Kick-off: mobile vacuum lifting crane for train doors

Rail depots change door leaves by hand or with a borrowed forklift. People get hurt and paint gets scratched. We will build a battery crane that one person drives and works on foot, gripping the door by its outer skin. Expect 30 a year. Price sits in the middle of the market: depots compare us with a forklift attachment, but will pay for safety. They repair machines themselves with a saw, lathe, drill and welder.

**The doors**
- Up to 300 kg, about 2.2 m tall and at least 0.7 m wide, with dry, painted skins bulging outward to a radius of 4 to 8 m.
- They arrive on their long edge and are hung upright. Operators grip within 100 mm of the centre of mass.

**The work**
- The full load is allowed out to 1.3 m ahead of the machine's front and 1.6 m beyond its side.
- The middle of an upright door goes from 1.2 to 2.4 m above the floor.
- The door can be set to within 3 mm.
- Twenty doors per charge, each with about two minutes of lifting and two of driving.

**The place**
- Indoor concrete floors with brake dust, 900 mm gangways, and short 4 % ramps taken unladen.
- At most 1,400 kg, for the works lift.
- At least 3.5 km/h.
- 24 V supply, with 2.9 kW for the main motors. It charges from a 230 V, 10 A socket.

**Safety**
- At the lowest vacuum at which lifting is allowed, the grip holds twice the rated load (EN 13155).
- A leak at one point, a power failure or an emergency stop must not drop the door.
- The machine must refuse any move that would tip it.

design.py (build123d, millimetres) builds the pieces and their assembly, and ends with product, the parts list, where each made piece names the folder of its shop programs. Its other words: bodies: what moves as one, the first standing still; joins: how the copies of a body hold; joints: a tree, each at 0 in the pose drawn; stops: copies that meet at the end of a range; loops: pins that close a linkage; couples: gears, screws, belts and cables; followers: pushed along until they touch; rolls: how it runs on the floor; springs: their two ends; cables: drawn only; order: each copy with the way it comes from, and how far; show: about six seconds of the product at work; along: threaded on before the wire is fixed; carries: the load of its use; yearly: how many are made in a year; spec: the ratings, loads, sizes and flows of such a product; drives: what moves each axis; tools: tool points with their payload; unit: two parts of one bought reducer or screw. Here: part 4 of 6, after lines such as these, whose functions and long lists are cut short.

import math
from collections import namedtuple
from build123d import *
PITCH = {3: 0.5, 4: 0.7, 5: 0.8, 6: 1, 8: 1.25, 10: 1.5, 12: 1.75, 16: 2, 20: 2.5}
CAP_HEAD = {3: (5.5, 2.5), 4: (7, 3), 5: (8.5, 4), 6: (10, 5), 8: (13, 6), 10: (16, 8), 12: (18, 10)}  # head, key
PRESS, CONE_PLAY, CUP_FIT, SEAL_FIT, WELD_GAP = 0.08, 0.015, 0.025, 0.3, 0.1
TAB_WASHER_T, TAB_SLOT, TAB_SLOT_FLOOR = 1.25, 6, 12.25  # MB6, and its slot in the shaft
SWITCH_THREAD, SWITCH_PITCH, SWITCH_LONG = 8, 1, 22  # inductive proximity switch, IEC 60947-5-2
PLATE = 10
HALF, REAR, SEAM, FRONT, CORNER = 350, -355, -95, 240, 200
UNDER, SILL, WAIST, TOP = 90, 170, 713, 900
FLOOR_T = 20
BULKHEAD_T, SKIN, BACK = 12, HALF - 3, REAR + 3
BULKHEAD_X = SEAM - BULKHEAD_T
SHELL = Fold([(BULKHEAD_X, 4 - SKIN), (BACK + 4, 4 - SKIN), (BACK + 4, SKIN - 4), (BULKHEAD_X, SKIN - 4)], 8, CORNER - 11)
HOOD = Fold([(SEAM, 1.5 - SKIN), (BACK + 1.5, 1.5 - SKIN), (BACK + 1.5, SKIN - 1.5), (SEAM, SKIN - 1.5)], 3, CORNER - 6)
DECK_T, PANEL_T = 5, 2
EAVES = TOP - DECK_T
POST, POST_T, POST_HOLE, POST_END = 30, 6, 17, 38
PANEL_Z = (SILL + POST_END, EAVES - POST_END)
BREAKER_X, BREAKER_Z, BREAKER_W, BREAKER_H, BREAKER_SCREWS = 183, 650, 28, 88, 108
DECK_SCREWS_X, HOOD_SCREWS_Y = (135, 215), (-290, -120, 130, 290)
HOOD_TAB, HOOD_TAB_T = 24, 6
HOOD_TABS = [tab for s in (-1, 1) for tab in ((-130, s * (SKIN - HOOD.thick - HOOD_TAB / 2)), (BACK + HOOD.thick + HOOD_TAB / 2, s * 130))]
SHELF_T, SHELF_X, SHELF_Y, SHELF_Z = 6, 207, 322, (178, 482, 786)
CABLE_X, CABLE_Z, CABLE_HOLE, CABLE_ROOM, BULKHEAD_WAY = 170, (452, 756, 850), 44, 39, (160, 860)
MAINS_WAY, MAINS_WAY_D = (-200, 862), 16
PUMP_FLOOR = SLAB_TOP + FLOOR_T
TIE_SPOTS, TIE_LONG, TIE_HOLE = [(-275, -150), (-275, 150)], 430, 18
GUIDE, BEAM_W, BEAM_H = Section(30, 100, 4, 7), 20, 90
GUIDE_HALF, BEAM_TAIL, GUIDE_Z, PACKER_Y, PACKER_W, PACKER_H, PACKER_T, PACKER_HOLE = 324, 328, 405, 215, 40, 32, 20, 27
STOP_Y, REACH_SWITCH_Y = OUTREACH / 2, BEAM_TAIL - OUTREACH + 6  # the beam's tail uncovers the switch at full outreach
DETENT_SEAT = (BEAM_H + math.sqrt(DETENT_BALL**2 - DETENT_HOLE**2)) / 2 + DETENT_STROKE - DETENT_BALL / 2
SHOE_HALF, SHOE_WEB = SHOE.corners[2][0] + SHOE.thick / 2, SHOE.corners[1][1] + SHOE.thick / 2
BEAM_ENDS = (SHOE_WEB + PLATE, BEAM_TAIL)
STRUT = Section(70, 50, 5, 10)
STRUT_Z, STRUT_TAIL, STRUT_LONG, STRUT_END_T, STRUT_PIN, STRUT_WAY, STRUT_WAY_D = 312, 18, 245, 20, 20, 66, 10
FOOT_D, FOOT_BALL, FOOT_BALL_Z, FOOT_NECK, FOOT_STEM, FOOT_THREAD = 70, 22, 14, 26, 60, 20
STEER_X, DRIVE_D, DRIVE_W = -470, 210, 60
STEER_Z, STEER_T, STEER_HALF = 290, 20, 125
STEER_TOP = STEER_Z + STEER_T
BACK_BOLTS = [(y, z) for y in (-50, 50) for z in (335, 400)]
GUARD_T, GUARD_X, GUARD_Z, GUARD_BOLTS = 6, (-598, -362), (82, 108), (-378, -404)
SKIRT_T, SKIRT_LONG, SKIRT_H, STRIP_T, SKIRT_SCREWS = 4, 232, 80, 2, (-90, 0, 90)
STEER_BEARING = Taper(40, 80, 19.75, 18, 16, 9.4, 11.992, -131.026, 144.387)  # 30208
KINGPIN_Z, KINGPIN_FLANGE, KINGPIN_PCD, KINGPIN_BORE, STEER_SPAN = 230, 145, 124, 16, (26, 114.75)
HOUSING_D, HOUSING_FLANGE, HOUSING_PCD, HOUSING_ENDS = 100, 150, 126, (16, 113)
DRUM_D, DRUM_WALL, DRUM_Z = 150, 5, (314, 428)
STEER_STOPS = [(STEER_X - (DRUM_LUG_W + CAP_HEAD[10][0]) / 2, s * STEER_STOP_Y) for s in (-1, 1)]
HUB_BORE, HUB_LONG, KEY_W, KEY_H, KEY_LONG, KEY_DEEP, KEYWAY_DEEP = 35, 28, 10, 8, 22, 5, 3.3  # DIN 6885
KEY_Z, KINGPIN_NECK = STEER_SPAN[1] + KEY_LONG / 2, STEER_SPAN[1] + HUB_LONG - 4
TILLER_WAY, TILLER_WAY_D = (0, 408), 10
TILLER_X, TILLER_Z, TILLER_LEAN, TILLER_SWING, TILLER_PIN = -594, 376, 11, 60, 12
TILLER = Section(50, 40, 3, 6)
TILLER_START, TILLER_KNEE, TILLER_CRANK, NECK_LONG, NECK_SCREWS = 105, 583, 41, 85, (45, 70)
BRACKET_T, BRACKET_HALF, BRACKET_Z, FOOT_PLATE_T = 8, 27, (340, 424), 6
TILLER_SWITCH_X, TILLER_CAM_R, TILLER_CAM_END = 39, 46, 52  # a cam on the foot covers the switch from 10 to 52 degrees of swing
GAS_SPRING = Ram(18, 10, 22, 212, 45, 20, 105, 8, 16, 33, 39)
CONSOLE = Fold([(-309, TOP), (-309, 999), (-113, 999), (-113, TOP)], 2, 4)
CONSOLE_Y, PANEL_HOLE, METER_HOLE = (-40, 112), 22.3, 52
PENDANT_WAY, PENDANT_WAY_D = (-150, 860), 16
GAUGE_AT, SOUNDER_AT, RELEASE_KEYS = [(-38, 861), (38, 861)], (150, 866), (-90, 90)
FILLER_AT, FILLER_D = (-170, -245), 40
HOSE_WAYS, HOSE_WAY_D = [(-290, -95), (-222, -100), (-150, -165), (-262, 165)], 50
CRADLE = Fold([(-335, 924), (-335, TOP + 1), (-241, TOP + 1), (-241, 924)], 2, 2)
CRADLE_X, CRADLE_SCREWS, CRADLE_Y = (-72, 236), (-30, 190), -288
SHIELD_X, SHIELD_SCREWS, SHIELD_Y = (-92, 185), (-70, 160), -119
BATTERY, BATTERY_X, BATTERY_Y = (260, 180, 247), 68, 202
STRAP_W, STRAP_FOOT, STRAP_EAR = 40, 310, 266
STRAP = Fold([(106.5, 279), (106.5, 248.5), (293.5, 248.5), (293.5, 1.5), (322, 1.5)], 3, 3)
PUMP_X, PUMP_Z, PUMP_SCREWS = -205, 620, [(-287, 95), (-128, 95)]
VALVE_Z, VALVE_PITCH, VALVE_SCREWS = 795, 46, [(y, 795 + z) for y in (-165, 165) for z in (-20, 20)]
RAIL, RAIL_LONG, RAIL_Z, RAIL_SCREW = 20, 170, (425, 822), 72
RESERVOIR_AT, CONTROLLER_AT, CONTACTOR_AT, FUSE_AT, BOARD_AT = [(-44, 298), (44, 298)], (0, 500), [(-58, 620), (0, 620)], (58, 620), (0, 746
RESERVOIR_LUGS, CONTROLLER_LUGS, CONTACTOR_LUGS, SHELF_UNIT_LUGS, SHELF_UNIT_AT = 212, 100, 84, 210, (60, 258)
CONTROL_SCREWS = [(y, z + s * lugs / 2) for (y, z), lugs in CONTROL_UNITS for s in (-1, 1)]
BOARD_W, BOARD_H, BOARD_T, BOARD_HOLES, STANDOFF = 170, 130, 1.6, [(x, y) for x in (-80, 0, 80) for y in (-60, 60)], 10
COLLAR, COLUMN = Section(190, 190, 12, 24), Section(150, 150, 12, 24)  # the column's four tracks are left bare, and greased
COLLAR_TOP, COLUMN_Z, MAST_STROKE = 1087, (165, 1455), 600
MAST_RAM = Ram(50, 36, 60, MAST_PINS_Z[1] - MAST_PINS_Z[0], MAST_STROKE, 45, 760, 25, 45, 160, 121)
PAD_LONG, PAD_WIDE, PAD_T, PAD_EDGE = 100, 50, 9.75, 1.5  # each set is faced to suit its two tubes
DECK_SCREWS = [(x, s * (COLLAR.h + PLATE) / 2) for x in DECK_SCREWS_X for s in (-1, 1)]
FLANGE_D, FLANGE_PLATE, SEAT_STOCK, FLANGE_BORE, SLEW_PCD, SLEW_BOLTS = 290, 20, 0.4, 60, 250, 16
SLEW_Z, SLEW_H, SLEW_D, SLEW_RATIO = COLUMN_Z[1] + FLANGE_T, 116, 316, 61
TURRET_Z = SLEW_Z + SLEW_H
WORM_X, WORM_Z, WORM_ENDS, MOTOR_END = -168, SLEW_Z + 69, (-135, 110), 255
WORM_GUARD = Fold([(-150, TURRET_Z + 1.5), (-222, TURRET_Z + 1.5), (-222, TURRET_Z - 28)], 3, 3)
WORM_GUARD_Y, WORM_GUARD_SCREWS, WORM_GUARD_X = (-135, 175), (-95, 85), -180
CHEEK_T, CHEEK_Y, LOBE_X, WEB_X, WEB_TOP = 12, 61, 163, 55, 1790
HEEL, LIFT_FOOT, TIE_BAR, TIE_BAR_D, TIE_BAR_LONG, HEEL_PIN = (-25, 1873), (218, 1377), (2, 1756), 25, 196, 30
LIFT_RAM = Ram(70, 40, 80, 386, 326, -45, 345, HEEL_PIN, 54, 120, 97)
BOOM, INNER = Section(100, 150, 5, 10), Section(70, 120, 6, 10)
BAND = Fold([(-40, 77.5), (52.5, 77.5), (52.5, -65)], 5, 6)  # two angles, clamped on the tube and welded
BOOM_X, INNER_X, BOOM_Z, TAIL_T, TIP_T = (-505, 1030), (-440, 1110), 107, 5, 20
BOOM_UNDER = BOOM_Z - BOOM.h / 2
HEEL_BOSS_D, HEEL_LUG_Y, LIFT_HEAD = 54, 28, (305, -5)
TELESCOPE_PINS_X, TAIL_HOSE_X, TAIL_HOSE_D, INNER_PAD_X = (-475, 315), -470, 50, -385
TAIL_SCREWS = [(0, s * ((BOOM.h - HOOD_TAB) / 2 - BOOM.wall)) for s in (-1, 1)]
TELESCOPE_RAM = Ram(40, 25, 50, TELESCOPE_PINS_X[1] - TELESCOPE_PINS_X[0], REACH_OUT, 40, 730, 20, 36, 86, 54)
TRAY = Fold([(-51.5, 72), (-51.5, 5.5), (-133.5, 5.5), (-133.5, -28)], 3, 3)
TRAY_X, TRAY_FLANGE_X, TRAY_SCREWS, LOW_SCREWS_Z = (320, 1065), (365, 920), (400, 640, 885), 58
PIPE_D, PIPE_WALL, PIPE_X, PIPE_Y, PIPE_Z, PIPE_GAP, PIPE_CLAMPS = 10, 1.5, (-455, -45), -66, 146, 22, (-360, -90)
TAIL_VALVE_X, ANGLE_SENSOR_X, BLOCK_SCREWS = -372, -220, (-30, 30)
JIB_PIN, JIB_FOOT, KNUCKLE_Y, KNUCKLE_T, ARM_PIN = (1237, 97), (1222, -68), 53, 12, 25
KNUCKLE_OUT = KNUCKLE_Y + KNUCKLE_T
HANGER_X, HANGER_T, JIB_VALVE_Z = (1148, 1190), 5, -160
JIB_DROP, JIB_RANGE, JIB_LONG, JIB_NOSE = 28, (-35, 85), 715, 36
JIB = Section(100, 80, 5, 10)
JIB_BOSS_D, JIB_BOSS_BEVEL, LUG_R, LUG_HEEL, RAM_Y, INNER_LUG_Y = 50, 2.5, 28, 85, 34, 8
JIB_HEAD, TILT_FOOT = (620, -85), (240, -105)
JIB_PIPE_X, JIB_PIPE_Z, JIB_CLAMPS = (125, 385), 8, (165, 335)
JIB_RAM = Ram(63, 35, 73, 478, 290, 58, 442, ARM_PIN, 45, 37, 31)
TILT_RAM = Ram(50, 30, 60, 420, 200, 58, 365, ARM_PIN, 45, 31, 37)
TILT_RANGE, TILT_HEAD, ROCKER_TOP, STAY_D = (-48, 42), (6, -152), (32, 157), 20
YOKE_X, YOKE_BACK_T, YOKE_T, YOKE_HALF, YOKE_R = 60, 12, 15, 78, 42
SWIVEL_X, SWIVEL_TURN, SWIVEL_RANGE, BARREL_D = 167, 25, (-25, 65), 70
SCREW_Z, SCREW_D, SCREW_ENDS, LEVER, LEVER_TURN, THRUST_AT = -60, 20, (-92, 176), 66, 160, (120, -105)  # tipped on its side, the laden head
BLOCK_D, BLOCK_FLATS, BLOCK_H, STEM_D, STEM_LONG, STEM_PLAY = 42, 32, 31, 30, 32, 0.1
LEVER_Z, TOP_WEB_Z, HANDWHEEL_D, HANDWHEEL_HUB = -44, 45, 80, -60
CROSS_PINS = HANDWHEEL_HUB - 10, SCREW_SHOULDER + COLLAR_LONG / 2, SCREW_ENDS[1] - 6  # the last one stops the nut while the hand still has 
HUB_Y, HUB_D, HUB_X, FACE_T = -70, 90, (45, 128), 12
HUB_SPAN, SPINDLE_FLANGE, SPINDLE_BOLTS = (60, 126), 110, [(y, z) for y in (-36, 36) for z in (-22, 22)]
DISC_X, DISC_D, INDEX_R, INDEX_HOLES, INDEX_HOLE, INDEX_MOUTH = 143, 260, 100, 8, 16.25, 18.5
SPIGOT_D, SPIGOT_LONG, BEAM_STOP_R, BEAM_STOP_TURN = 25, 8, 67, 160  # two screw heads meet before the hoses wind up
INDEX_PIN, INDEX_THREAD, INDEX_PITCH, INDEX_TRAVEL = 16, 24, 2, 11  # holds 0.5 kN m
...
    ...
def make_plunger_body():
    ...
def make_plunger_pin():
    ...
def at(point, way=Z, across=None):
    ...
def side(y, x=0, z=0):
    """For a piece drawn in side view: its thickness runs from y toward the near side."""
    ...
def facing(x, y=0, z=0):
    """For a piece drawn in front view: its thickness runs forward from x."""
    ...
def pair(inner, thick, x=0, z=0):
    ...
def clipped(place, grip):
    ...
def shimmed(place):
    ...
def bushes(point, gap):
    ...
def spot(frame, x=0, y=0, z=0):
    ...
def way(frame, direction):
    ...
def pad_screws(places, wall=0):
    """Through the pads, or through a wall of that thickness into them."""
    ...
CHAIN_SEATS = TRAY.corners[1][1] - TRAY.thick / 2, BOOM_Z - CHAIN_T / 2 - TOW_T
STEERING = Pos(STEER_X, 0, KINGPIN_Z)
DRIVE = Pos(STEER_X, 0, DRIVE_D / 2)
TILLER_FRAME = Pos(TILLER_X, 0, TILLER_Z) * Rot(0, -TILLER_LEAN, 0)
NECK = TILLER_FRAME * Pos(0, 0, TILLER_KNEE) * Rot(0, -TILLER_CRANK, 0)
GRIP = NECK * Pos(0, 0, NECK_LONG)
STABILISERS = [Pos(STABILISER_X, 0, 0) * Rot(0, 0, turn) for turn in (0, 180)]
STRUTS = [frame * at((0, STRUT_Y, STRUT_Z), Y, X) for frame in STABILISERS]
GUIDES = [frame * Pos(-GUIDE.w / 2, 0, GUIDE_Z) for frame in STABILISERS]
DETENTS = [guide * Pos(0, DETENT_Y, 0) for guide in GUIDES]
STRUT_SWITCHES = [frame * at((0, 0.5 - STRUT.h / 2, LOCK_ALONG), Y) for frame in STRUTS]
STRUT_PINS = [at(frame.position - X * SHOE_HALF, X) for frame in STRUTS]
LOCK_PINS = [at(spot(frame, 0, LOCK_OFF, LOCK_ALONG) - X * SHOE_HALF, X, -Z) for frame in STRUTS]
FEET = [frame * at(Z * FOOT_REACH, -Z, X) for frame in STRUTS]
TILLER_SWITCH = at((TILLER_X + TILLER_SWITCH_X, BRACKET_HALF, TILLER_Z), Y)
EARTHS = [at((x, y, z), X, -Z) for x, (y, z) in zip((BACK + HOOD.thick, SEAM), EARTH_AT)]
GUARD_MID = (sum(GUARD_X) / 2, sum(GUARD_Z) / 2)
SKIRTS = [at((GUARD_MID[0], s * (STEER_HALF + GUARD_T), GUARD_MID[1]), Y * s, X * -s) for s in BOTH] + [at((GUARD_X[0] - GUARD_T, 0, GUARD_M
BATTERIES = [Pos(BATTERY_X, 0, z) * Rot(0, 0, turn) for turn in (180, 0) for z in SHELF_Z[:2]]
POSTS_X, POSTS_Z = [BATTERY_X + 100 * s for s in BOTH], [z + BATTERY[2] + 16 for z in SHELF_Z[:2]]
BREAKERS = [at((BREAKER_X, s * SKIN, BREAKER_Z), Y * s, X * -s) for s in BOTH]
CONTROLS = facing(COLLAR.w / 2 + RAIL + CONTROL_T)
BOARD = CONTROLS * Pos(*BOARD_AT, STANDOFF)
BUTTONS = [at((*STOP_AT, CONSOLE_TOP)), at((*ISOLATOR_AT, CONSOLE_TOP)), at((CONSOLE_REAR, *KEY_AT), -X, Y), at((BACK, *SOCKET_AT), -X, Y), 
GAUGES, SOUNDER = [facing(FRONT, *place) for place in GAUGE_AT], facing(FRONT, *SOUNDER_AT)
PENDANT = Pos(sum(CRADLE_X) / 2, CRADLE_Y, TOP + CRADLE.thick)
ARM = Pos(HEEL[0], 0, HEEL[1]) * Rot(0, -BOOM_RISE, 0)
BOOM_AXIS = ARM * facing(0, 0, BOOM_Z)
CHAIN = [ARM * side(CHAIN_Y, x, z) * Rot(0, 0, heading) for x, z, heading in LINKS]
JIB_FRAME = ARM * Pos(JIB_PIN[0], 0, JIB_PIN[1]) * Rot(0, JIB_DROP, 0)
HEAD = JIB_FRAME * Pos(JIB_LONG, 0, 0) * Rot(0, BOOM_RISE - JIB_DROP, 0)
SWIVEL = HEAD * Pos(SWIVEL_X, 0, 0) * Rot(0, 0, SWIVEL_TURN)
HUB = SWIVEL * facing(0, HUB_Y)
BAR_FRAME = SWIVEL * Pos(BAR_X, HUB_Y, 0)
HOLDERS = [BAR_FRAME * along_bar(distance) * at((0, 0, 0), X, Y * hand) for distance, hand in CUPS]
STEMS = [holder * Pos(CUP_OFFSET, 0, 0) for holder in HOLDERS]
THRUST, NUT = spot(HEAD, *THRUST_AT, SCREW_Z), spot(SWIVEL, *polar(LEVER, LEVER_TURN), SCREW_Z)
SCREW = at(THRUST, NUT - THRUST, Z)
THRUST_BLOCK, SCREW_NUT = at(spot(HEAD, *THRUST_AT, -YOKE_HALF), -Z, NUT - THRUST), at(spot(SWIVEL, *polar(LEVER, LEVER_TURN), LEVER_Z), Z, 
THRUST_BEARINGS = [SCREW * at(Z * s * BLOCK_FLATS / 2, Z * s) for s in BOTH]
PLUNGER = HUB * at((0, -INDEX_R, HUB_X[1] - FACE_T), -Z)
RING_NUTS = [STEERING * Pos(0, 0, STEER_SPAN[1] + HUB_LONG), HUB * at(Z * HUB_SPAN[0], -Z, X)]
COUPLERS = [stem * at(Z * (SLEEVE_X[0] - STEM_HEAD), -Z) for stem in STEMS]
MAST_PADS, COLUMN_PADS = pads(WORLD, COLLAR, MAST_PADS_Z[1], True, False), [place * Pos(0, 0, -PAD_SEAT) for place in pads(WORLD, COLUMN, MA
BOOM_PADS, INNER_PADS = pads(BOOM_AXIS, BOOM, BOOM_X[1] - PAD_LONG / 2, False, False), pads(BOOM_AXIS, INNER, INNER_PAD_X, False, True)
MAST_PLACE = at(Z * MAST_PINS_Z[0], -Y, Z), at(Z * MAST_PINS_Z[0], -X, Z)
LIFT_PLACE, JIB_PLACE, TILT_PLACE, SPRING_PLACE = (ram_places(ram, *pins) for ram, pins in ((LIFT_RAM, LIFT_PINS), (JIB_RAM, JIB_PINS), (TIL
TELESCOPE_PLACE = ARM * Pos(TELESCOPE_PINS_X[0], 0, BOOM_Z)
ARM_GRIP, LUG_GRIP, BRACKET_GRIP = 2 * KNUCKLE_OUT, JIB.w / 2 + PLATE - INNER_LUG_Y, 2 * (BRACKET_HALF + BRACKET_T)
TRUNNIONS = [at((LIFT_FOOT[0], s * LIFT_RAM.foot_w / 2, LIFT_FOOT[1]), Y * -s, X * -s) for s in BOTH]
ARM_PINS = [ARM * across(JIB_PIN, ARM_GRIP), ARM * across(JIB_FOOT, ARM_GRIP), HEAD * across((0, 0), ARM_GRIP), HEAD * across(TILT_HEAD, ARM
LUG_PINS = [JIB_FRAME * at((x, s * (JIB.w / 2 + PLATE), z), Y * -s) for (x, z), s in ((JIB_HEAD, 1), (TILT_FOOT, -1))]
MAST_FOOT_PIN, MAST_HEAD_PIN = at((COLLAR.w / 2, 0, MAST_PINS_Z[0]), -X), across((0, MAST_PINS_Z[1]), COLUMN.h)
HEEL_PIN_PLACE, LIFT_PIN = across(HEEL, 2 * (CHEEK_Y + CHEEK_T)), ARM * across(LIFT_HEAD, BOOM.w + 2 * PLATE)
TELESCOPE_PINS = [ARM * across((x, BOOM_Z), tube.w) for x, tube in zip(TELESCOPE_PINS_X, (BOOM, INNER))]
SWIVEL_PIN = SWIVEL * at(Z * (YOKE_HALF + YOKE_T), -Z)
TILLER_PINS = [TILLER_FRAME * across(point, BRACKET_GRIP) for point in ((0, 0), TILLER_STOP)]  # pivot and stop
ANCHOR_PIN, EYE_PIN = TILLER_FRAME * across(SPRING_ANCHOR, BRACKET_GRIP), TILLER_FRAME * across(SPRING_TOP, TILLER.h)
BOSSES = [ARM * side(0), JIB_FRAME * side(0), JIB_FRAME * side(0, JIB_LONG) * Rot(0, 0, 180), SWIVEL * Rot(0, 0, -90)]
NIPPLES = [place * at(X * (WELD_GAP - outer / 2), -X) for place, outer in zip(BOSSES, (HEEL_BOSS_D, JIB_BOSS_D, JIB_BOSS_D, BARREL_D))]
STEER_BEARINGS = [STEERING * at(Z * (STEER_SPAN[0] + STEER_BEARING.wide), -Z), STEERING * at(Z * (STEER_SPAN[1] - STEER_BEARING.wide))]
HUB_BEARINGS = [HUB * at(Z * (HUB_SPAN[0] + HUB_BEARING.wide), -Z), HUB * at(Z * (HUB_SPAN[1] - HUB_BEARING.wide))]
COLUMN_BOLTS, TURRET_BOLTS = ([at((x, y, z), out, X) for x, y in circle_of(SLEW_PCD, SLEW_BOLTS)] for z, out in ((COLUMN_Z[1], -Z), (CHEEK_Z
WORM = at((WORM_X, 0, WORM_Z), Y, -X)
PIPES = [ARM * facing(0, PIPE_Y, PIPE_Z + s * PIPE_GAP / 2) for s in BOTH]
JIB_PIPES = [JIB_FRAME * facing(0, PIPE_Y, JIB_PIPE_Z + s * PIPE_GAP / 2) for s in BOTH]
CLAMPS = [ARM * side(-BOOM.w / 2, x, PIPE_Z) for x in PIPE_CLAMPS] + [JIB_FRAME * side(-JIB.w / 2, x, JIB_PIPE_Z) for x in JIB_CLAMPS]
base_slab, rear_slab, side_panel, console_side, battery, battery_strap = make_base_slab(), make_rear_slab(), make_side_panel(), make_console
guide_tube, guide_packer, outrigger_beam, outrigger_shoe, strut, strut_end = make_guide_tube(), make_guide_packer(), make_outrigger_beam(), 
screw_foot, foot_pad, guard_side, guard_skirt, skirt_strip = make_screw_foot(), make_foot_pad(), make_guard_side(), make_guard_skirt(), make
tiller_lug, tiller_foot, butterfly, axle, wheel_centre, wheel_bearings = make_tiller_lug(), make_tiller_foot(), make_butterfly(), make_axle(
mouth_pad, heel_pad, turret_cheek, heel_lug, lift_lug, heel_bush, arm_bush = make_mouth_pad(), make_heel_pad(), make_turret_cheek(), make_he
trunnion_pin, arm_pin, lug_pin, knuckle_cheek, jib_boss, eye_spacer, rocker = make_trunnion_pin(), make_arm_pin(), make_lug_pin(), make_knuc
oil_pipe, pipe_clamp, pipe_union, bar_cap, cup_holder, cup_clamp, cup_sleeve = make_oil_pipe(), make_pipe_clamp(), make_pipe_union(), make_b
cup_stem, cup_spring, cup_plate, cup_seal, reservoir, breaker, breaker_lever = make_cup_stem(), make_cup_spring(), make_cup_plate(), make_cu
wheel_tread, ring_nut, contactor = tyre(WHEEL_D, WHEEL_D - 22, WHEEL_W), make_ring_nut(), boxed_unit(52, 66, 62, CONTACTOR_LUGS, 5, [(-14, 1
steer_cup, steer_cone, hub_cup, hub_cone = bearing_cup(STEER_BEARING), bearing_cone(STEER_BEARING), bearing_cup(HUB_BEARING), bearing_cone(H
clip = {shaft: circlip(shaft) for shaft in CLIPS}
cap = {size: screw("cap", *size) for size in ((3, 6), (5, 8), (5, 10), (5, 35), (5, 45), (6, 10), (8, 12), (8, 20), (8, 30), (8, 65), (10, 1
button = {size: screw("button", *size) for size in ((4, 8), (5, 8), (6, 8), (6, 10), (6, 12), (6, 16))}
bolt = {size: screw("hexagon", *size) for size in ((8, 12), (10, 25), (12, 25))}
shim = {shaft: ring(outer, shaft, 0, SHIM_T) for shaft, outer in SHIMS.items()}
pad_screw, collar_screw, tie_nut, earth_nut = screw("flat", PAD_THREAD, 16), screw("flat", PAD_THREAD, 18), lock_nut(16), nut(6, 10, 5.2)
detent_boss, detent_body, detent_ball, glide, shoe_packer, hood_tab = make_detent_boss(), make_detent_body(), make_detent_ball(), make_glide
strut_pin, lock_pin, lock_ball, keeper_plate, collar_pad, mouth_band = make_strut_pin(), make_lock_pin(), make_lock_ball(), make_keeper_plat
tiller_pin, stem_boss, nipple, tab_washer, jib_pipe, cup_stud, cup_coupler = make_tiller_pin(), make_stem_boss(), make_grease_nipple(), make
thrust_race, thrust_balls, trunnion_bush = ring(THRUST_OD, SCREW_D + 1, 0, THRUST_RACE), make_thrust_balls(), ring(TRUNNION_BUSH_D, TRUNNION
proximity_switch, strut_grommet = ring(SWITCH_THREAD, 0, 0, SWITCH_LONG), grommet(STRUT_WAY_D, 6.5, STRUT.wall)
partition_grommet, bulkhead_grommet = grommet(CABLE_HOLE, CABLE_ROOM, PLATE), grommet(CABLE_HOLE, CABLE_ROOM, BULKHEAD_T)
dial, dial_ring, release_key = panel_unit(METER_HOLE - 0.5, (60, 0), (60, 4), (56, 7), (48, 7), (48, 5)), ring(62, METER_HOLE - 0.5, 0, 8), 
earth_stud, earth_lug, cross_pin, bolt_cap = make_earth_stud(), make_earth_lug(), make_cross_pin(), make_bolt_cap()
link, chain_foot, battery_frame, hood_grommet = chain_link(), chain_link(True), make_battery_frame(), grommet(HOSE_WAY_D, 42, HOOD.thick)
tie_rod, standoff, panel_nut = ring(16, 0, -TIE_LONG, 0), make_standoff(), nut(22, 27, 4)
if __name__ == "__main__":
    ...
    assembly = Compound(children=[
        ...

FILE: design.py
        *[place * at(Z * DETENT_SEAT, -Z) * detent_ball for place in DETENTS],  # Detent ball
        *[guide * side(0) * outrigger_beam for guide in GUIDES],  # Outrigger beam
        *[frame * outrigger_shoe for frame in STABILISERS],  # Outrigger shoe
        *[guide * at((-BEAM_W / 2, STOP_Y, 0), -X) * cap[8, 12] for guide in GUIDES],  # Stop screw
        *[frame * side(BEAM_ENDS[0], 0, GUIDE_Z) * shoe_packer for frame in STABILISERS],  # Shoe packer
        *[frame * strut for frame in STRUTS],  # Strut
        *[frame * Pos(0, 0, STRUT_LONG) * strut_end for frame in STRUTS],  # Strut end
        *[place * screw_foot for place in FEET],  # Screw foot
        *[place * foot_pad for place in FEET],  # Foot pad
        *[place * proximity_switch for place in STRUT_SWITCHES],  # Strut switch
        *[frame * at((0, -STRUT.h / 2, STRUT_WAY), Y) * strut_grommet for frame in STRUTS],  # Strut grommet
        *[place * strut_pin for place in STRUT_PINS],  # Strut pin
        *[clipped(place, 2 * SHOE_HALF) * clip[STRUT_PIN] for place in STRUT_PINS],  # Strut circlip
        *[place * lock_pin for place in LOCK_PINS],  # Lock pin
        *[place * lock_ball for place in LOCK_PINS],  # Lock ball
        Pos(0, 0, STEER_Z) * make_steering_plate(),  # Steering plate-1
        facing(BACK - STEER_T) * make_steering_back(),  # Steering back-1
        *[facing(BACK + SHELL.thick, y, z) * bolt[12, 25] for y, z in BACK_BOLTS],  # Steering bolt
        *[Pos(x, y, STEER_TOP) * cap[10, 16] for x, y in STEER_STOPS],  # Steering stop
        STEERING * make_steering_housing(),  # Steering housing-1
        *[at((x, y, STEER_Z - 14), -Z) * cap[8, 30] for x, y in circle_of(HOUSING_PCD, 6, 0, (STEER_X, 0))],  # Housing screw
        *[place * steer_cup for place in STEER_BEARINGS],  # Steering bearing cup
        *[place * steer_cone for place in STEER_BEARINGS],  # Steering bearing cone
        STEERING * ring(STEER_BEARING.outer + SEAL_FIT, 50 - SEAL_FIT, HOUSING_ENDS[0] + 1, HOUSING_ENDS[0] + 8),  # Steering seal-1
        STEERING * make_kingpin(),  # Kingpin-1
        STEERING * at((HUB_BORE / 2 - KEY_DEEP, 0, KEY_Z), X, Z) * make_parallel_key(),  # Parallel key-1
        STEERING * Pos(0, 0, STEER_SPAN[1]) * make_drum_hub(),  # Drum hub-1
        Pos(STEER_X, 0, 0) * make_drum(),  # Drum-1
        Pos(STEER_X, 0, DRUM_Z[0]) * make_drum_lug(),  # Drum lug-1
        *[place * tab_washer for place in RING_NUTS],  # Tab washer
        *[place * Pos(0, 0, TAB_WASHER_T) * ring_nut for place in RING_NUTS],  # Ring nut
        DRIVE * make_drive_gear_case(),  # Drive gear case-1
        DRIVE * side(-DRIVE_W / 2 - 18) * make_drive_motor(),  # Drive motor-1
        DRIVE * side(0) * make_drive_hub(),  # Drive hub-1
        DRIVE * side(0) * tyre(DRIVE_D, DRIVE_D - 40, DRIVE_W),  # Drive tyre-1
        *[STEERING * Pos(x, y, 14) * bolt[10, 25] for x, y in circle_of(KINGPIN_PCD, 4, 45)],  # Drive screw
        *[place * guard_side for place in pair(STEER_HALF, GUARD_T)],  # Guard side
        facing(GUARD_X[0] - GUARD_T, 0, GUARD_MID[1]) * make_guard_bar(),  # Guard bar-1
        *[at((x, s * (STEER_HALF + GUARD_T), STEER_Z + STEER_T / 2), Y * s) * cap[8, 20] for s in BOTH for x in GUARD_BOLTS],  # Guard screw
        *[place * guard_skirt for place in SKIRTS],  # Guard skirt
        *[place * Pos(0, 0, SKIRT_T) * skirt_strip for place in SKIRTS],  # Skirt strip
        *[place * Pos(x, 0, SKIRT_T + STRIP_T) * button[6, 12] for place in SKIRTS for x in SKIRT_SCREWS],  # Skirt screw
        facing(STEER_X - DRUM_D / 2, *TILLER_WAY) * grommet(TILLER_WAY_D, 6.5, DRUM_WALL + 0.3),  # Tiller grommet-1
        *[place * tiller_lug for place in pair(BRACKET_HALF, BRACKET_T, TILLER_X, TILLER_Z)],  # Tiller lug
        TILLER_SWITCH * proximity_switch,  # Tiller switch-1
        side(-BRACKET_HALF - BRACKET_T, TILLER_X + TILLER_SWITCH_X, TILLER_Z) * make_screw_plug(),  # Screw plug-1
        *[place * tiller_pin for place in TILLER_PINS],  # Tiller pin
        *[clipped(place, BRACKET_GRIP) * clip[TILLER_PIN] for place in TILLER_PINS],  # Tiller circlip
        ANCHOR_PIN * make_anchor_pin(),  # Anchor pin-1
        EYE_PIN * make_eye_pin(),  # Eye pin-1
        *[clipped(*pinned) * clip[GAS_SPRING.pin] for pinned in ((ANCHOR_PIN, BRACKET_GRIP), (EYE_PIN, TILLER.h))],  # Eye circlip
        *[TILLER_FRAME * place * tiller_foot for place in pair(TILLER.h / 2, FOOT_PLATE_T)],  # Tiller foot
        TILLER_FRAME * make_tiller_tube(),  # Tiller tube-1
        NECK * make_tiller_neck(),  # Tiller neck-1
        GRIP * make_tiller_head(),  # Tiller head-1
        *[GRIP * place * butterfly for place in pair(44, 26)],  # Butterfly
        GRIP * make_belly_button(),  # Belly button-1
        *[NECK * at((-TILLER.w / 2, 0, z), -X) * button[6, 16] for z in NECK_SCREWS],  # Neck screw
        SPRING_PLACE[0] * ram_barrel(GAS_SPRING),  # Gas spring tube-1
        SPRING_PLACE[1] * ram_rod(GAS_SPRING),  # Gas spring rod-1
        *[frame * Pos(0, BATTERY_Y, 0) * battery for frame in BATTERIES],  # Battery
        Pos(POSTS_X[1], BATTERY_Y, SHELF_Z[0] + BATTERY[2]) * make_post_fuses(),  # Post fuses-1
        *[place * partition_grommet for z in CABLE_Z for place in pair(COLLAR.h / 2, PLATE, CABLE_X, z)],  # Partition grommet
        *[facing(BULKHEAD_X, s * BULKHEAD_WAY[0], BULKHEAD_WAY[1]) * bulkhead_grommet for s in BOTH],  # Bulkhead grommet
        facing(BULKHEAD_X, *MAINS_WAY) * grommet(MAINS_WAY_D, 9, BULKHEAD_T),  # Mains grommet-1
        *[frame * facing(0) * battery_strap for frame in BATTERIES],  # Battery strap
        *[frame * place * cap[6, 10] for place in (Pos(0, STRAP_FOOT, STRAP.thick), at((0, COLLAR.h / 2 + PLATE + STRAP.thick, STRAP_EAR), Y)) for frame in BATTERIES],  # Strap screw
        Pos(PUMP_X, 0, PUMP_Z) * make_pump_block(),  # Pump block-1
        at((PUMP_X, 130, PUMP_Z), Y, X) * make_pump_motor(),  # Pump motor-1
        Pos(PUMP_X, 0, PUMP_Z) * make_oil_tank(),  # Oil tank-1
        *[Pos(x, y, PUMP_FLOOR + 10) * cap[10, 25] for x, y in PUMP_SCREWS],  # Pump screw
        Pos(*FILLER_AT, TOP + 2) * make_filler_cap(),  # Filler cap-1
        at((BULKHEAD_X, 0, VALVE_Z), -X, -Y) * make_valve_bank(),  # Valve bank-1
        *[at((BULKHEAD_X - 8, y, z), -X) * cap[8, 20] for y, z in VALVE_SCREWS],  # Valve screw
        Pos(SHELF_UNIT_AT[0], -SHELF_UNIT_AT[1], SHELF_Z[2]) * Rot(0, 0, 90) * boxed_unit(110, 186, 76, SHELF_UNIT_LUGS, 6),  # Charger-1
        Pos(*SHELF_UNIT_AT, SHELF_Z[2]) * Rot(0, 0, 90) * make_vacuum_pump(),  # Vacuum pump-1
        *[Pos(SHELF_UNIT_AT[0] + t * SHELF_UNIT_LUGS / 2, s * SHELF_UNIT_AT[1], SHELF_Z[2] + 3) * cap[6, 10] for s in BOTH for t in BOTH],  # Shelf screw
        facing(COLLAR.w / 2 + RAIL) * make_control_plate(),  # Control plate-1
        *[CONTROLS * Pos(s * RAIL_SCREW, z, 0) * button[6, 16] for s in BOTH for z in RAIL_Z],  # Rail screw
        *[CONTROLS * Pos(*place, 0) * reservoir for place in RESERVOIR_AT],  # Vacuum reservoir
        CONTROLS * Pos(*CONTROLLER_AT, 0) * boxed_unit(160, 82, 52, CONTROLLER_LUGS, 5, [(x, -20) for x in (-54, -18, 18, 54)]),  # Traction controller-1
        *[CONTROLS * Pos(*place, 0) * contactor for place in CONTACTOR_AT],  # Contactor
        CONTROLS * Pos(*FUSE_AT, 0) * boxed_unit(40, 66, 30, CONTACTOR_LUGS, 5, [(0, -20), (0, 20)]),  # Fuse holder-1
        *[CONTROLS * Pos(y, z, 3) * cap[5, 8] for y, z in CONTROL_SCREWS],  # Control screw
        *[BOARD * Pos(x, y, -STANDOFF) * standoff for x, y in BOARD_HOLES],  # Standoff
        BOARD * make_relay_board(),  # Relay board-1
        *[BOARD * Pos(x, y, BOARD_T) * cap[3, 6] for x, y in BOARD_HOLES],  # Board screw
        *[place * side_panel for place in pair(SKIN, PANEL_T)],  # Side panel
        *[place * breaker for place in BREAKERS],  # Breaker
        *[place * breaker_lever for place in BREAKERS],  # Breaker lever
        *[place * Pos(0, s * BREAKER_SCREWS / 2, PANEL_T) * button[4, 8] for place in BREAKERS for s in BOTH],  # Breaker screw
        facing(FRONT - PANEL_T) * make_front_panel(),  # Front panel-1
        facing(FRONT - PANEL_T, *PENDANT_WAY) * grommet(PENDANT_WAY_D, 10, PANEL_T),  # Pendant grommet-1
        *[place * dial for place in GAUGES],  # Vacuum gauge
        SOUNDER * panel_unit(22, (30, 0), (30, 10), (26, 12)),  # Sounder-1
        *[at((x, s * (SKIN + PANEL_T), z), Y * s) * button[6, 8] for s in BOTH for x in (SEAM + POST_HOLE, FRONT - PANEL_T - POST_HOLE) for z in PANEL_Z],  # Panel screw
        *[facing(FRONT, s * (SKIN - POST_HOLE), z) * button[6, 8] for s in BOTH for z in PANEL_Z],  # Panel screw
        Pos(0, 0, EAVES) * make_deck(),  # Deck-1
        *[Pos(x, y, TOP) * button[6, 16] for x, y in DECK_SCREWS],  # Deck screw
        facing(0) * make_pendant_cradle(),  # Pendant cradle-1
        facing(0) * make_pendant_shield(),  # Pendant shield-1

        *[Pos(x, y, TOP + CRADLE.thick) * button[5, 8] for row, y in ((CRADLE_SCREWS, CRADLE_Y), (SHIELD_SCREWS, SHIELD_Y)) for x in row],  # Cradle screw
        PENDANT * make_pendant(),  # Pendant-1
        PENDANT * make_pendant_keys(),  # Pendant keys-1
        *[PENDANT * at((x, 36, 30), Y) * release_key for x in RELEASE_KEYS],  # Pendant release
        PENDANT * Pos(119, 0, 0) * ring(26, 0, 56, 62),  # Pendant stop-1
        PENDANT * facing(148, 0, 28) * make_pendant_gland(),  # Pendant gland-1
        make_hood_skirt(),  # Hood skirt-1
        *[Pos(x, y, TOP - HOOD.thick - HOOD_TAB_T) * hood_tab for x, y in HOOD_TABS],  # Hood tab
        *[Pos(x, y, TOP) * button[6, 10] for x, y in HOOD_TABS],  # Tab screw
        *[place * earth_stud for place in EARTHS],  # Earth stud
        *[place * earth_lug for place in EARTHS],  # Earth lug
        *[place * Pos(0, 0, 2) * earth_nut for place in EARTHS],  # Earth nut
        Pos(0, 0, TOP - HOOD.thick) * make_hood_lid(),  # Hood lid-1
        *[Pos(x, y, TOP - HOOD.thick) * hood_grommet for x, y in HOSE_WAYS],  # Hood grommet
        *[Pos(SEAM - BULKHEAD_T / 2, y, TOP) * button[6, 12] for y in HOOD_SCREWS_Y],  # Hood screw
        side(0) * make_console_cover(),  # Console cover-1
        *[side(y) * console_side for y in (CONSOLE_Y[0] + CONSOLE.thick, CONSOLE_Y[1])],  # Console side
        BUTTONS[0] * panel_unit(22, (30, 0), (30, 12), (22, 14), (22, 24), (40, 26), (40, 34), (30, 40)),  # Stop button-1
        BUTTONS[1] * make_isolator(),  # Isolator-1
        BUTTONS[2] * make_key_switch(),  # Key switch-1
        BUTTONS[3] * panel_unit(22, (34, 0), (34, 6), (30, 6), (30, 42), (26, 46)),  # Mains socket-1
        BUTTONS[4] * dial,  # Charge meter-1
        *[place * at(Z * -thick, -Z) * panel_nut for place, thick in zip([*BUTTONS[:4], SOUNDER], (CONSOLE.thick,) * 3 + (HOOD.thick, PANEL_T))],  # Panel nut
        *[place * at(Z * -thick, -Z) * dial_ring for place, thick in zip([BUTTONS[4], *GAUGES], (CONSOLE.thick, PANEL_T, PANEL_T))],  # Meter ring
        MAST_PLACE[0] * make_mast_barrel(),  # Mast barrel-1
        MAST_PLACE[1] * ram_rod(MAST_RAM),  # Mast rod-1
        MAST_FOOT_PIN * make_mast_foot_pin(),  # Mast foot pin-1
        shimmed(MAST_HEAD_PIN) * make_mast_head_pin(),  # Mast head pin-1
        shimmed(MAST_HEAD_PIN) * shim[MAST_RAM.pin],  # Mast shim-1
        clipped(MAST_HEAD_PIN, COLUMN.h) * clip[MAST_RAM.pin],  # Mast circlip-1
        Pos(0, 0, COLUMN_Z[0]) * make_column(),  # Column-1
        Pos(0, 0, COLUMN_Z[1]) * make_column_flange(),  # Column flange-1
        *[place * collar_pad for place in MAST_PADS],  # Collar pad
        *[place * mouth_pad for place in BOOM_PADS],  # Mouth pad
        *[place * heel_pad for place in COLUMN_PADS + INNER_PADS],  # Heel pad
        *[place * collar_screw for place in pad_screws(MAST_PADS, COLLAR.wall)],  # Collar screw
        *[place * pad_screw for place in pad_screws(BOOM_PADS, BOOM.wall + BAND.thick)],  # Band screw
        *[place * pad_screw for place in pad_screws(COLUMN_PADS + INNER_PADS)],  # Heel pad screw
        Pos(0, 0, SLEW_Z) * make_slew_housing(),  # Slew housing-1
        Pos(0, 0, SLEW_Z) * make_slew_ring(),  # Slew ring-1
        WORM * make_slew_worm(),  # Slew worm-1
        WORM * at(Z * WORM_ENDS[0], -Z) * make_worm_cap(),  # Worm cap-1
        WORM * Pos(0, 0, WORM_ENDS[1]) * make_slew_motor(),  # Slew motor-1
        Pos(WORM_X, -20, WORM_Z - 36) * make_slew_switch(),  # Slew switch-1
        side(0) * make_worm_guard(),  # Worm guard-1
        *[Pos(WORM_GUARD_X, y, TURRET_Z + WORM_GUARD.thick) * button[6, 12] for y in WORM_GUARD_SCREWS],  # Worm guard screw
        *[place * cap[12, 40] for place in COLUMN_BOLTS],  # Column bolt
        *[place * cap[12, 40] for place in TURRET_BOLTS],  # Turret bolt
        *[place * bolt_cap for place in COLUMN_BOLTS + TURRET_BOLTS],  # Bolt cap
        Pos(0, 0, TURRET_Z) * make_turret_base(),  # Turret base-1
        *[place * turret_cheek for place in pair(CHEEK_Y, CHEEK_T)],  # Turret cheek
        facing(WEB_X) * make_turret_web(),  # Turret web-1
        side(0, *TIE_BAR) * make_tie_bar(),  # Tie bar-1
        HEEL_PIN_PLACE * make_heel_pin(),  # Heel pin-1
        *[place * trunnion_pin for place in TRUNNIONS],  # Trunnion pin
        shimmed(LIFT_PIN) * make_lift_pin(),  # Lift pin-1
        shimmed(LIFT_PIN) * shim[HEEL_PIN],  # Lift shim-1
        *[clipped(*pinned) * clip[HEEL_PIN] for pinned in ((HEEL_PIN_PLACE, 2 * (CHEEK_Y + CHEEK_T)), (LIFT_PIN, BOOM.w + 2 * PLATE))],  # Lift circlip
        *[place * trunnion_bush for place in pair(CHEEK_Y, CHEEK_T, *LIFT_FOOT)],  # Trunnion bush
        LIFT_PLACE[0] * ram_barrel(LIFT_RAM, (215, 80, 44, 34), True),  # Lift barrel-1
        LIFT_PLACE[1] * ram_rod(LIFT_RAM),  # Lift rod-1
        BOOM_AXIS * make_outer_boom(),  # Outer boom-1
        ARM * Pos(TAIL_HOSE_X, 0, BOOM_UNDER) * grommet(TAIL_HOSE_D, 42, BOOM.wall),  # Tail grommet-1
        *[BOOM_AXIS * Pos(0, 0, BOOM_X[1] - PAD_LONG / 2) * Rot(0, 0, turn) * mouth_band for turn in (0, 180)],  # Mouth band
        BOOM_AXIS * Pos(0, 0, BOOM_X[0] - TAIL_T) * make_tail_plate(),  # Tail plate-1
        *[BOOM_AXIS * Pos(x, y, BOOM_X[0]) * hood_tab for x, y in TAIL_SCREWS],  # Tail tab
        *[BOOM_AXIS * at((x, y, BOOM_X[0] - TAIL_T), -Z) * button[6, 12] for x, y in TAIL_SCREWS],  # Tail screw
        *[ARM * place * heel_lug for place in pair(HEEL_LUG_Y, BULKHEAD_T)],  # Heel lug
        BOSSES[0] * make_heel_boss(),  # Heel boss-1
        *[place * nipple for place in NIPPLES],  # Grease nipple
        *[ARM * place * heel_bush for place in bushes((0, 0), 2 * CHEEK_Y)],  # Heel bush
        *[ARM * place * lift_lug for place in pair(BOOM.w / 2, PLATE)],  # Lift lug
        ARM * facing(0) * make_chain_tray(),  # Chain tray-1
        *[ARM * side(-BOOM.w / 2 - TRAY.thick, x, LOW_SCREWS_Z) * button[5, 8] for x in TRAY_SCREWS],  # Tray screw
        *[place * chain_foot for place in (CHAIN[0], CHAIN[-1])],  # Chain foot
        *[place * link for place in CHAIN[1:-1]],  # Chain link
        *[ARM * at((x, y, CHAIN_SEATS[0]), -Z) * button[6, 10] for x, y in CHAIN_SCREWS[0]],  # Chain screw
        *[ARM * at((x, y, CHAIN_SEATS[1]), -Z) * button[6, 12] for x, y in CHAIN_SCREWS[1]],  # Tow screw
        *[place * Pos(0, 0, PIPE_X[0]) * oil_pipe for place in PIPES],  # Oil pipe
        *[place * Pos(0, 0, JIB_PIPE_X[0]) * jib_pipe for place in JIB_PIPES],  # Jib pipe
        *[place * at(Z * x, Z * s) * pipe_union for ends, pipes in ((PIPE_X, PIPES), (JIB_PIPE_X, JIB_PIPES)) for x, s in zip(ends, BOTH) for place in pipes],  # Pipe union
        *[place * pipe_clamp for place in CLAMPS],  # Pipe clamp
        *[place * Pos(0, 0, 30) * cap[5, 35] for place in CLAMPS],  # Pipe clamp screw
        ARM * side(-BOOM.w / 2, TAIL_VALVE_X, LOW_SCREWS_Z) * make_tail_valve(),  # Tail valve-1
        *[ARM * side(-BOOM.w / 2 - 40, TAIL_VALVE_X + x, LOW_SCREWS_Z) * cap[5, 45] for x in BLOCK_SCREWS],  # Tail valve screw
        ARM * at((ANGLE_SENSOR_X, BOOM.w / 2, LOW_SCREWS_Z), Y, X) * make_angle_sensor(),  # Angle sensor-1
        *[ARM * at((ANGLE_SENSOR_X + x, BOOM.w / 2 + 4, LOW_SCREWS_Z), Y) * cap[5, 10] for x in BLOCK_SCREWS],  # Sensor screw
        TELESCOPE_PLACE * ram_barrel(TELESCOPE_RAM, (30, 50, 30, 20)),  # Telescope barrel-1
        TELESCOPE_PLACE * ram_rod(TELESCOPE_RAM),  # Telescope rod-1
        shimmed(TELESCOPE_PINS[0]) * make_telescope_foot_pin(),  # Telescope foot pin-1
        shimmed(TELESCOPE_PINS[1]) * make_telescope_head_pin(),  # Telescope head pin-1
        *[shimmed(place) * shim[TELESCOPE_RAM.pin] for place in TELESCOPE_PINS],  # Telescope shim
        *[clipped(place, tube.w) * clip[TELESCOPE_RAM.pin] for place, tube in zip(TELESCOPE_PINS, (BOOM, INNER))],  # Telescope circlip
        BOOM_AXIS * make_inner_boom(),  # Inner boom-1
        BOOM_AXIS * Pos(0, 0, INNER_X[1]) * make_tip_plate(),  # Tip plate-1
        ARM * Pos(0, 0, CHAIN_SEATS[1]) * make_tow_arm(),  # Tow arm-1
        *[ARM * place * knuckle_cheek for place in pair(KNUCKLE_Y, KNUCKLE_T)],  # Knuckle cheek
        ARM * side(-KNUCKLE_OUT) * make_valve_hanger(),  # Valve hanger-1
        ARM * side(-KNUCKLE_OUT - HANGER_T, sum(HANGER_X) / 2, JIB_VALVE_Z) * make_jib_valve(),  # Jib valve-1
        *[ARM * side(-KNUCKLE_OUT - HANGER_T - 40, sum(HANGER_X) / 2, JIB_VALVE_Z + s * 14) * cap[5, 45] for s in BOTH],  # Jib valve screw
        JIB_FRAME * facing(0) * make_jib_tube(),  # Jib tube-1
        *[place * jib_boss for place in BOSSES[1:3]],  # Jib boss
        *[JIB_FRAME * place * arm_bush for x in (0, JIB_LONG) for place in bushes((x, 0), 2 * KNUCKLE_Y)],  # Arm bush
        *[SWIVEL * Rot(90, 0, 0) * place * arm_bush for place in bushes((0, 0), 2 * YOKE_HALF)],  # Arm bush
        JIB_FRAME * side(JIB.w / 2 + PLATE, *JIB_HEAD) * make_jib_outer_lug(),  # Jib outer lug-1
        JIB_FRAME * side(INNER_LUG_Y + PLATE, *JIB_HEAD) * make_jib_inner_lug(),  # Jib inner lug-1
        JIB_FRAME * side(-JIB.w / 2, *TILT_FOOT) * make_tilt_outer_lug(),  # Tilt outer lug-1
        JIB_FRAME * side(-INNER_LUG_Y, *TILT_FOOT) * make_tilt_inner_lug(),  # Tilt inner lug-1
        *[place * arm_pin for place in ARM_PINS],  # Arm pin
        *[place * lug_pin for place in LUG_PINS],  # Lug pin
        *[clipped(place, ARM_GRIP) * clip[ARM_PIN] for place in ARM_PINS],  # Arm circlip
        *[clipped(place, LUG_GRIP) * clip[ARM_PIN] for place in LUG_PINS],  # Lug circlip
        *[place * eye_spacer for place in (ARM * at((JIB_FOOT[0], 0.5 - KNUCKLE_Y, JIB_FOOT[1]), Y), HEAD * side(KNUCKLE_Y - 0.5, *TILT_HEAD))],  # Eye spacer
        JIB_PLACE[0] * ram_barrel(JIB_RAM, (150, 80, 40, 30)),  # Jib barrel-1
        JIB_PLACE[1] * ram_rod(JIB_RAM),  # Jib rod-1
        TILT_PLACE[0] * ram_barrel(TILT_RAM, (110, 80, 40, 30)),  # Tilt barrel-1
        TILT_PLACE[1] * ram_rod(TILT_RAM),  # Tilt rod-1
        *[HEAD * place * rocker for place in pair(KNUCKLE_Y, KNUCKLE_T)],  # Rocker
        HEAD * side(0, *ROCKER_TOP) * make_rocker_stay(),  # Rocker stay-1
        HEAD * facing(YOKE_X) * make_yoke_back(),  # Yoke back-1
        HEAD * Pos(0, 0, YOKE_HALF) * make_yoke_top(),  # Yoke top-1
        HEAD * Pos(0, 0, -YOKE_HALF - YOKE_T) * make_yoke_bottom(),  # Yoke bottom-1
        SWIVEL_PIN * make_swivel_pin(),  # Swivel pin-1
        clipped(SWIVEL_PIN, 2 * (YOKE_HALF + YOKE_T)) * clip[ARM_PIN],  # Swivel circlip-1
        THRUST_BLOCK * make_thrust_block(),  # Thrust block-1
        SCREW_NUT * make_screw_nut(),  # Screw nut-1
        *[place * stem_boss for place in (THRUST_BLOCK, SCREW_NUT)],  # Stem boss
        *[clipped(place, STEM_LONG) * clip[STEM_D] for place in (THRUST_BLOCK, SCREW_NUT)],  # Block circlip
        SCREW * make_swivel_screw(),  # Swivel screw-1
        *[place * thrust_race for place in THRUST_BEARINGS],  # Thrust race
        *[place * thrust_balls for place in THRUST_BEARINGS],  # Thrust balls
        SCREW * Pos(0, 0, CROSS_PINS[1]) * make_screw_collar(),  # Screw collar-1
        SCREW * Pos(0, 0, HANDWHEEL_HUB) * make_handwheel(),  # Handwheel-1
        *[SCREW * at((12, 0, z), X) * cross_pin for z in CROSS_PINS],  # Cross pin
        BOSSES[3] * make_swivel_barrel(),  # Swivel barrel-1
        SWIVEL * Pos(0, 0, LEVER_Z) * make_swivel_lever(),  # Swivel lever-1
        SWIVEL * Pos(0, 0, TOP_WEB_Z) * make_swivel_web(),  # Swivel web-1
        HUB * Pos(0, 0, HUB_X[1] - FACE_T) * make_face_plate(),  # Face plate-1
        HUB * make_hub(),  # Hub-1
        HUB * Pos(0, 0, HUB_X[0]) * make_hub_cap(),  # Hub cap-1
        *[place * hub_cup for place in HUB_BEARINGS],  # Hub bearing cup
        *[place * hub_cone for place in HUB_BEARINGS],  # Hub bearing cone
        HUB * at(Z * DISC_X, -Z, X) * make_spindle(),  # Spindle-1
        PLUNGER * make_plunger_body(),  # Plunger body-1
        PLUNGER * make_plunger_pin(),  # Plunger pin-1
        PLUNGER * at(Z * -FACE_T, -Z) * nut(INDEX_THREAD, 36, 12),  # Plunger nut-1
        HUB * Pos(0, 0, DISC_X) * make_index_disc(),  # Index disc-1
        *[HUB * Pos(y, z, DISC_X + PLATE) * cap[10, 20] for y, z in SPINDLE_BOLTS],  # Disc screw
        HUB * Pos(BEAM_STOP_R, 0, HUB_X[1]) * cap[10, 12],  # Face stop-1
        HUB * at((*polar(BEAM_STOP_R, BEAM_STOP_TURN), DISC_X), -Z) * cap[10, 10],  # Disc stop-1
        BAR_FRAME * make_suction_bar(),  # Suction bar-1
        *[BAR_FRAME * along_bar(s * BAR_HALF) * at((0, 0, 0), Z * s, X) * bar_cap for s in BOTH],  # Bar cap
        *[place * Pos(0, 0, BAR.w / 2) * cup_holder for place in HOLDERS],  # Cup holder
        *[place * Pos(0, 0, -BAR.w / 2 - CLAMP_T) * cup_clamp for place in HOLDERS],  # Cup clamp
        *[place * at((y, z, -BAR.w / 2 - CLAMP_T), -Z) * cap[8, 65] for place in HOLDERS for y, z in CLAMP_BOLTS],  # Clamp screw
        *[place * cup_sleeve for place in STEMS],  # Cup sleeve
        *[place * cup_stem for place in STEMS],  # Cup stem
        *[place * Pos(0, 0, SLEEVE_X[1]) * cup_spring for place in STEMS],  # Cup spring
        *[place * Pos(0, 0, CUP_BACK) * cup_stud for place in STEMS],  # Cup stud
        *[place * Pos(0, 0, CUP_BACK) * cup_plate for place in STEMS],  # Cup plate
        *[place * Pos(0, 0, CUP_BACK) * cup_seal for place in STEMS],  # Cup seal
        *[place * cup_coupler for place in COUPLERS],  # Cup coupler
    ])


# The product


def copies(name, last, first=1):
    return [f"{name}-{k}" for k in range(first, last + 1)]


def one(*names):
    return [name if name[-1].isdigit() else f"{name}-1" for name in names]


def made(material, finish, *names, **more):
    return {name: {"folder": name.lower().replace(" ", "_"), "material": material, "finish": finish, **more} for name in names}


def standard(code, *names, **more):
    return {name: {"bought": code, **more} for name in names}


def unit(title, **parts):
    """The parts of one bought unit, each as (material, finish, grams) and its threads, if any."""
    return {name.replace("_", " "): {"bought": title, "material": material, "finish": finish, "grams": grams, **({"threads": threads} if threads else {})} for name, (material, finish, grams, *threads) in parts.items()}


def thread(size, start, direction, depth, male=False, pitch=None):
    return {"male": male, "d": size, "pitch": pitch or PITCH[size], "from": list(Vector(start)), "to": list(Vector(start) + direction * depth)}


def joined(how, base, *others):
    return [[other, one(base)[0], how] for other in one(*others)]


def paired(how, first, second):
    return [[a, b, how] for a, b in zip(first, second)]


def put(names, direction=None, travel=0, **more):
    names = [names] if isinstance(names, str) else names
    return {"put": [name if name[0] == "@" else one(name)[0] for name in names], **({"from": list(direction), "travel": travel} if direction else {}), **more}


def each(names, directions, travel):
    return [put(name, direction, travel) for name, direction in zip(names, directions)]


def group(name, *steps):
    return {"group": name, "steps": list(steps)}


def pinned(name, clip_name, place, travel, *shims):
    return *[put(shim_name, way(place, -Z), 12) for shim_name in shims], put(name, way(place, -Z), travel), put(clip_name, way(place, Z), 12)


def joint(name, kind, on, moves, point, axis, limits=None, **more):
    return {"name": name, "type": kind, "on": on, "moves": moves, "at": list(point), "axis": list(axis), **({"range": list(limits)} if limits else {}), **more}


def ram_joints(name, on, ram, pins):
    out = (pins[1] - pins[0]).length - ram.closed
    return joint(f"{name} foot", "hinge", on, f"{name} barrel", pins[0], Y), joint(f"{name} stroke", "slide", f"{name} barrel", f"{name} rod", pins[1], (pins[1] - pins[0]).normalized(), (-out, ram.stroke - out))


def ram_unit(name, ram, ends, barrel_grams, rod_grams, *threads):
    title = f"hydraulic cylinder {ram.bore}/{ram.rod} x {ram.stroke}, {ends}, with load-holding valve, 18 MPa"
    return unit(title, **{f"{name}_barrel": ("steel", DARK, barrel_grams, *threads), f"{name}_rod": ("steel, hard chromed", "chrome", rod_grams)})


YELLOW, GREY, DARK, BLACK, ZINC = "#f2c800 paint", "#a2a3a8 paint", "#3b3f42 paint", "#1b1b1d paint", "zinc steel"
S355, S235, PIN_STEEL, BRONZE = "structural steel S355", "mild steel S235", "alloy steel 42CrMo4", "phosphor bronze"
RUBBER, PLASTIC, RED = "black rubber", "black plastic", "#d8261c plastic"
SIDES = [-Y, Y]
ARM_X, ARM_Z, JIB_X, JIB_Z, HUB_WAY, SCREW_WAY = way(ARM, X), way(ARM, Z), way(JIB_FRAME, X), way(JIB_FRAME, Z), way(HUB, Z), way(SCREW, Z)
TILLER_UP, NECK_UP = way(TILLER_FRAME, Z), way(NECK, Z)
CUP_WAYS = [way(stem, Z) for stem in STEMS]
NECK_THREAD = thread(22, (0, 0, 0), -Z, 16, True, 1.5)
ALL_CUPS = range(1, len(CUPS) + 1)
HANDS = [(1, "right"), (2, "left")]
SWITCH_BODY = thread(SWITCH_THREAD, (0, 0, 0), Z, SWITCH_LONG, True, SWITCH_PITCH)
DIAL_THREAD = thread(METER_HOLE - 0.5, (0, 0, 0), -Z, 16, True, 1.5)
STOP_HEADS = 2 * math.degrees(math.asin(CAP_HEAD[10][0] / 2 / BEAM_STOP_R))
BEAM_RANGE = STOP_HEADS - BEAM_STOP_TURN, 360 - STOP_HEADS - BEAM_STOP_TURN
NUT_RANGE = [(spot(HEAD, *polar(LEVER, LEVER_TURN + turn, (SWIVEL_X, 0)), SCREW_Z) - THRUST).length - (NUT - THRUST).length for turn in SWIVEL_RANGE[::-1]]
LINK_BODIES = ["boom", *[f"link {k}" for k in range(1, len(LINKS) - 1)], "telescope"]
LINK_BENDS = {k: LINKS[k - 1][2] - LINKS[k][2] for k in range(1, len(LINKS) - 1)}
COLUMN_CAPS, TURRET_CAPS = copies("Bolt cap", SLEW_BOLTS), copies("Bolt cap", 2 * SLEW_BOLTS, SLEW_BOLTS + 1)
CIRCLIPS = [
    *zip(copies("Strut circlip", 2), copies("Strut pin", 2)), one("Mast circlip", "Mast head pin"), *zip(copies("Lift circlip", 2), one("Heel pin", "Lift pin")),
    *zip(copies("Telescope circlip", 2), one("Telescope foot pin", "Telescope head pin")), *zip(copies("Arm circlip", 4), copies("Arm pin", 4)), *zip(copies("Lug circlip", 2), copies("Lug pin", 2)),
    *zip(copies("Block circlip", 2), one("Thrust block", "Screw nut")), one("Swivel circlip", "Swivel pin"), *zip(copies("Tiller circlip", 2), copies("Tiller pin", 2)), *zip(copies("Eye circlip", 2), one("Anchor pin", "Eye pin")),
]

# Screws are grade 8.8, and 10.9 in the slewing ring and the stabiliser guides; every thread without a lock nut is set with thread locker
PIECES = {
    **made(S355, YELLOW, "Floor plate", threads=[thread(16, (x, y, 0), Z, FLOOR_T) for x, y in TIE_SPOTS]),
    **made(S355, YELLOW, "Rim", "Leg", "Cross member", "Fork plate", "Collar", "Bulkhead", "Partition", "Rear shell", "Outrigger beam", "Strut", "Index disc", "Suction bar"),
    **made(S235, YELLOW, "Fork cap", "Shelf", "Battery frame", "Post", "Control rail", "Nose skirt", "Nose lid", "Side panel", "Front panel", "Deck", "Hood skirt", "Hood tab", "Hood lid", "Console cover", "Console side", "Bar cap", "Keeper plate"),
    **made(S355, YELLOW, "Strut end", threads=[thread(FOOT_THREAD, (0, 0, 0), Z, STRUT_END_T)]),
    **made(S235, DARK, "Base slab", "Rear slab", "Pump plate", "Detent boss"),
    **made(S355, DARK, "Guide tube", "Guide packer"),
    **made(S235, GREY, "Tail tab", folder="hood_tab"),
    **made(S235, GREY, "Shoe packer", "Guard side", "Guard bar", "Drum hub", "Tail plate", "Tow arm", "Valve hanger"),
    **made(S355, GREY, "Outrigger shoe", "Tiller lug", "Tiller foot", "Tiller tube", "Tiller neck", "Drum", "Drum lug"),
    **made(S355, GREY, "Steering plate", "Steering back", "Steering housing", "Column", "Column flange", "Turret base", "Turret cheek", "Turret web", "Tie bar", "Outer boom", "Mouth band", "Heel lug", "Heel boss", "Lift lug", "Inner boom", "Tip plate", "Knuckle cheek"),
    **made(S355, GREY, "Jib tube", "Jib boss", "Jib outer lug", "Jib inner lug", "Tilt outer lug", "Tilt inner lug", "Rocker", "Rocker stay", "Yoke back", "Yoke top", "Yoke bottom", "Stem boss", "Swivel barrel", "Swivel lever", "Swivel web", "Hub"),
    **made(S355, GREY, "Face plate", threads=[thread(INDEX_THREAD, Y * -INDEX_R, Z, FACE_T, pitch=INDEX_PITCH)]),
    **made(S235, BLACK, "Skirt strip", "Worm guard", "Chain tray"),
    **made(S355, BLACK, "Cup holder", "Cup clamp", "Cup sleeve"),
    **made(S235, ZINC, "Battery strap", "Control plate", "Oil pipe", "Jib pipe", "Eye spacer"),
    **made("stainless steel 304", "brushed stainless steel", "Pendant cradle", "Pendant shield"),
    **made(PIN_STEEL, ZINC, "Axle", "Strut pin", "Tiller pin", "Anchor pin", "Eye pin", "Mast foot pin", "Heel pin", "Lift pin", "Telescope foot pin", "Telescope head pin", "Arm pin", "Lug pin", "Swivel pin", "Thrust block"),
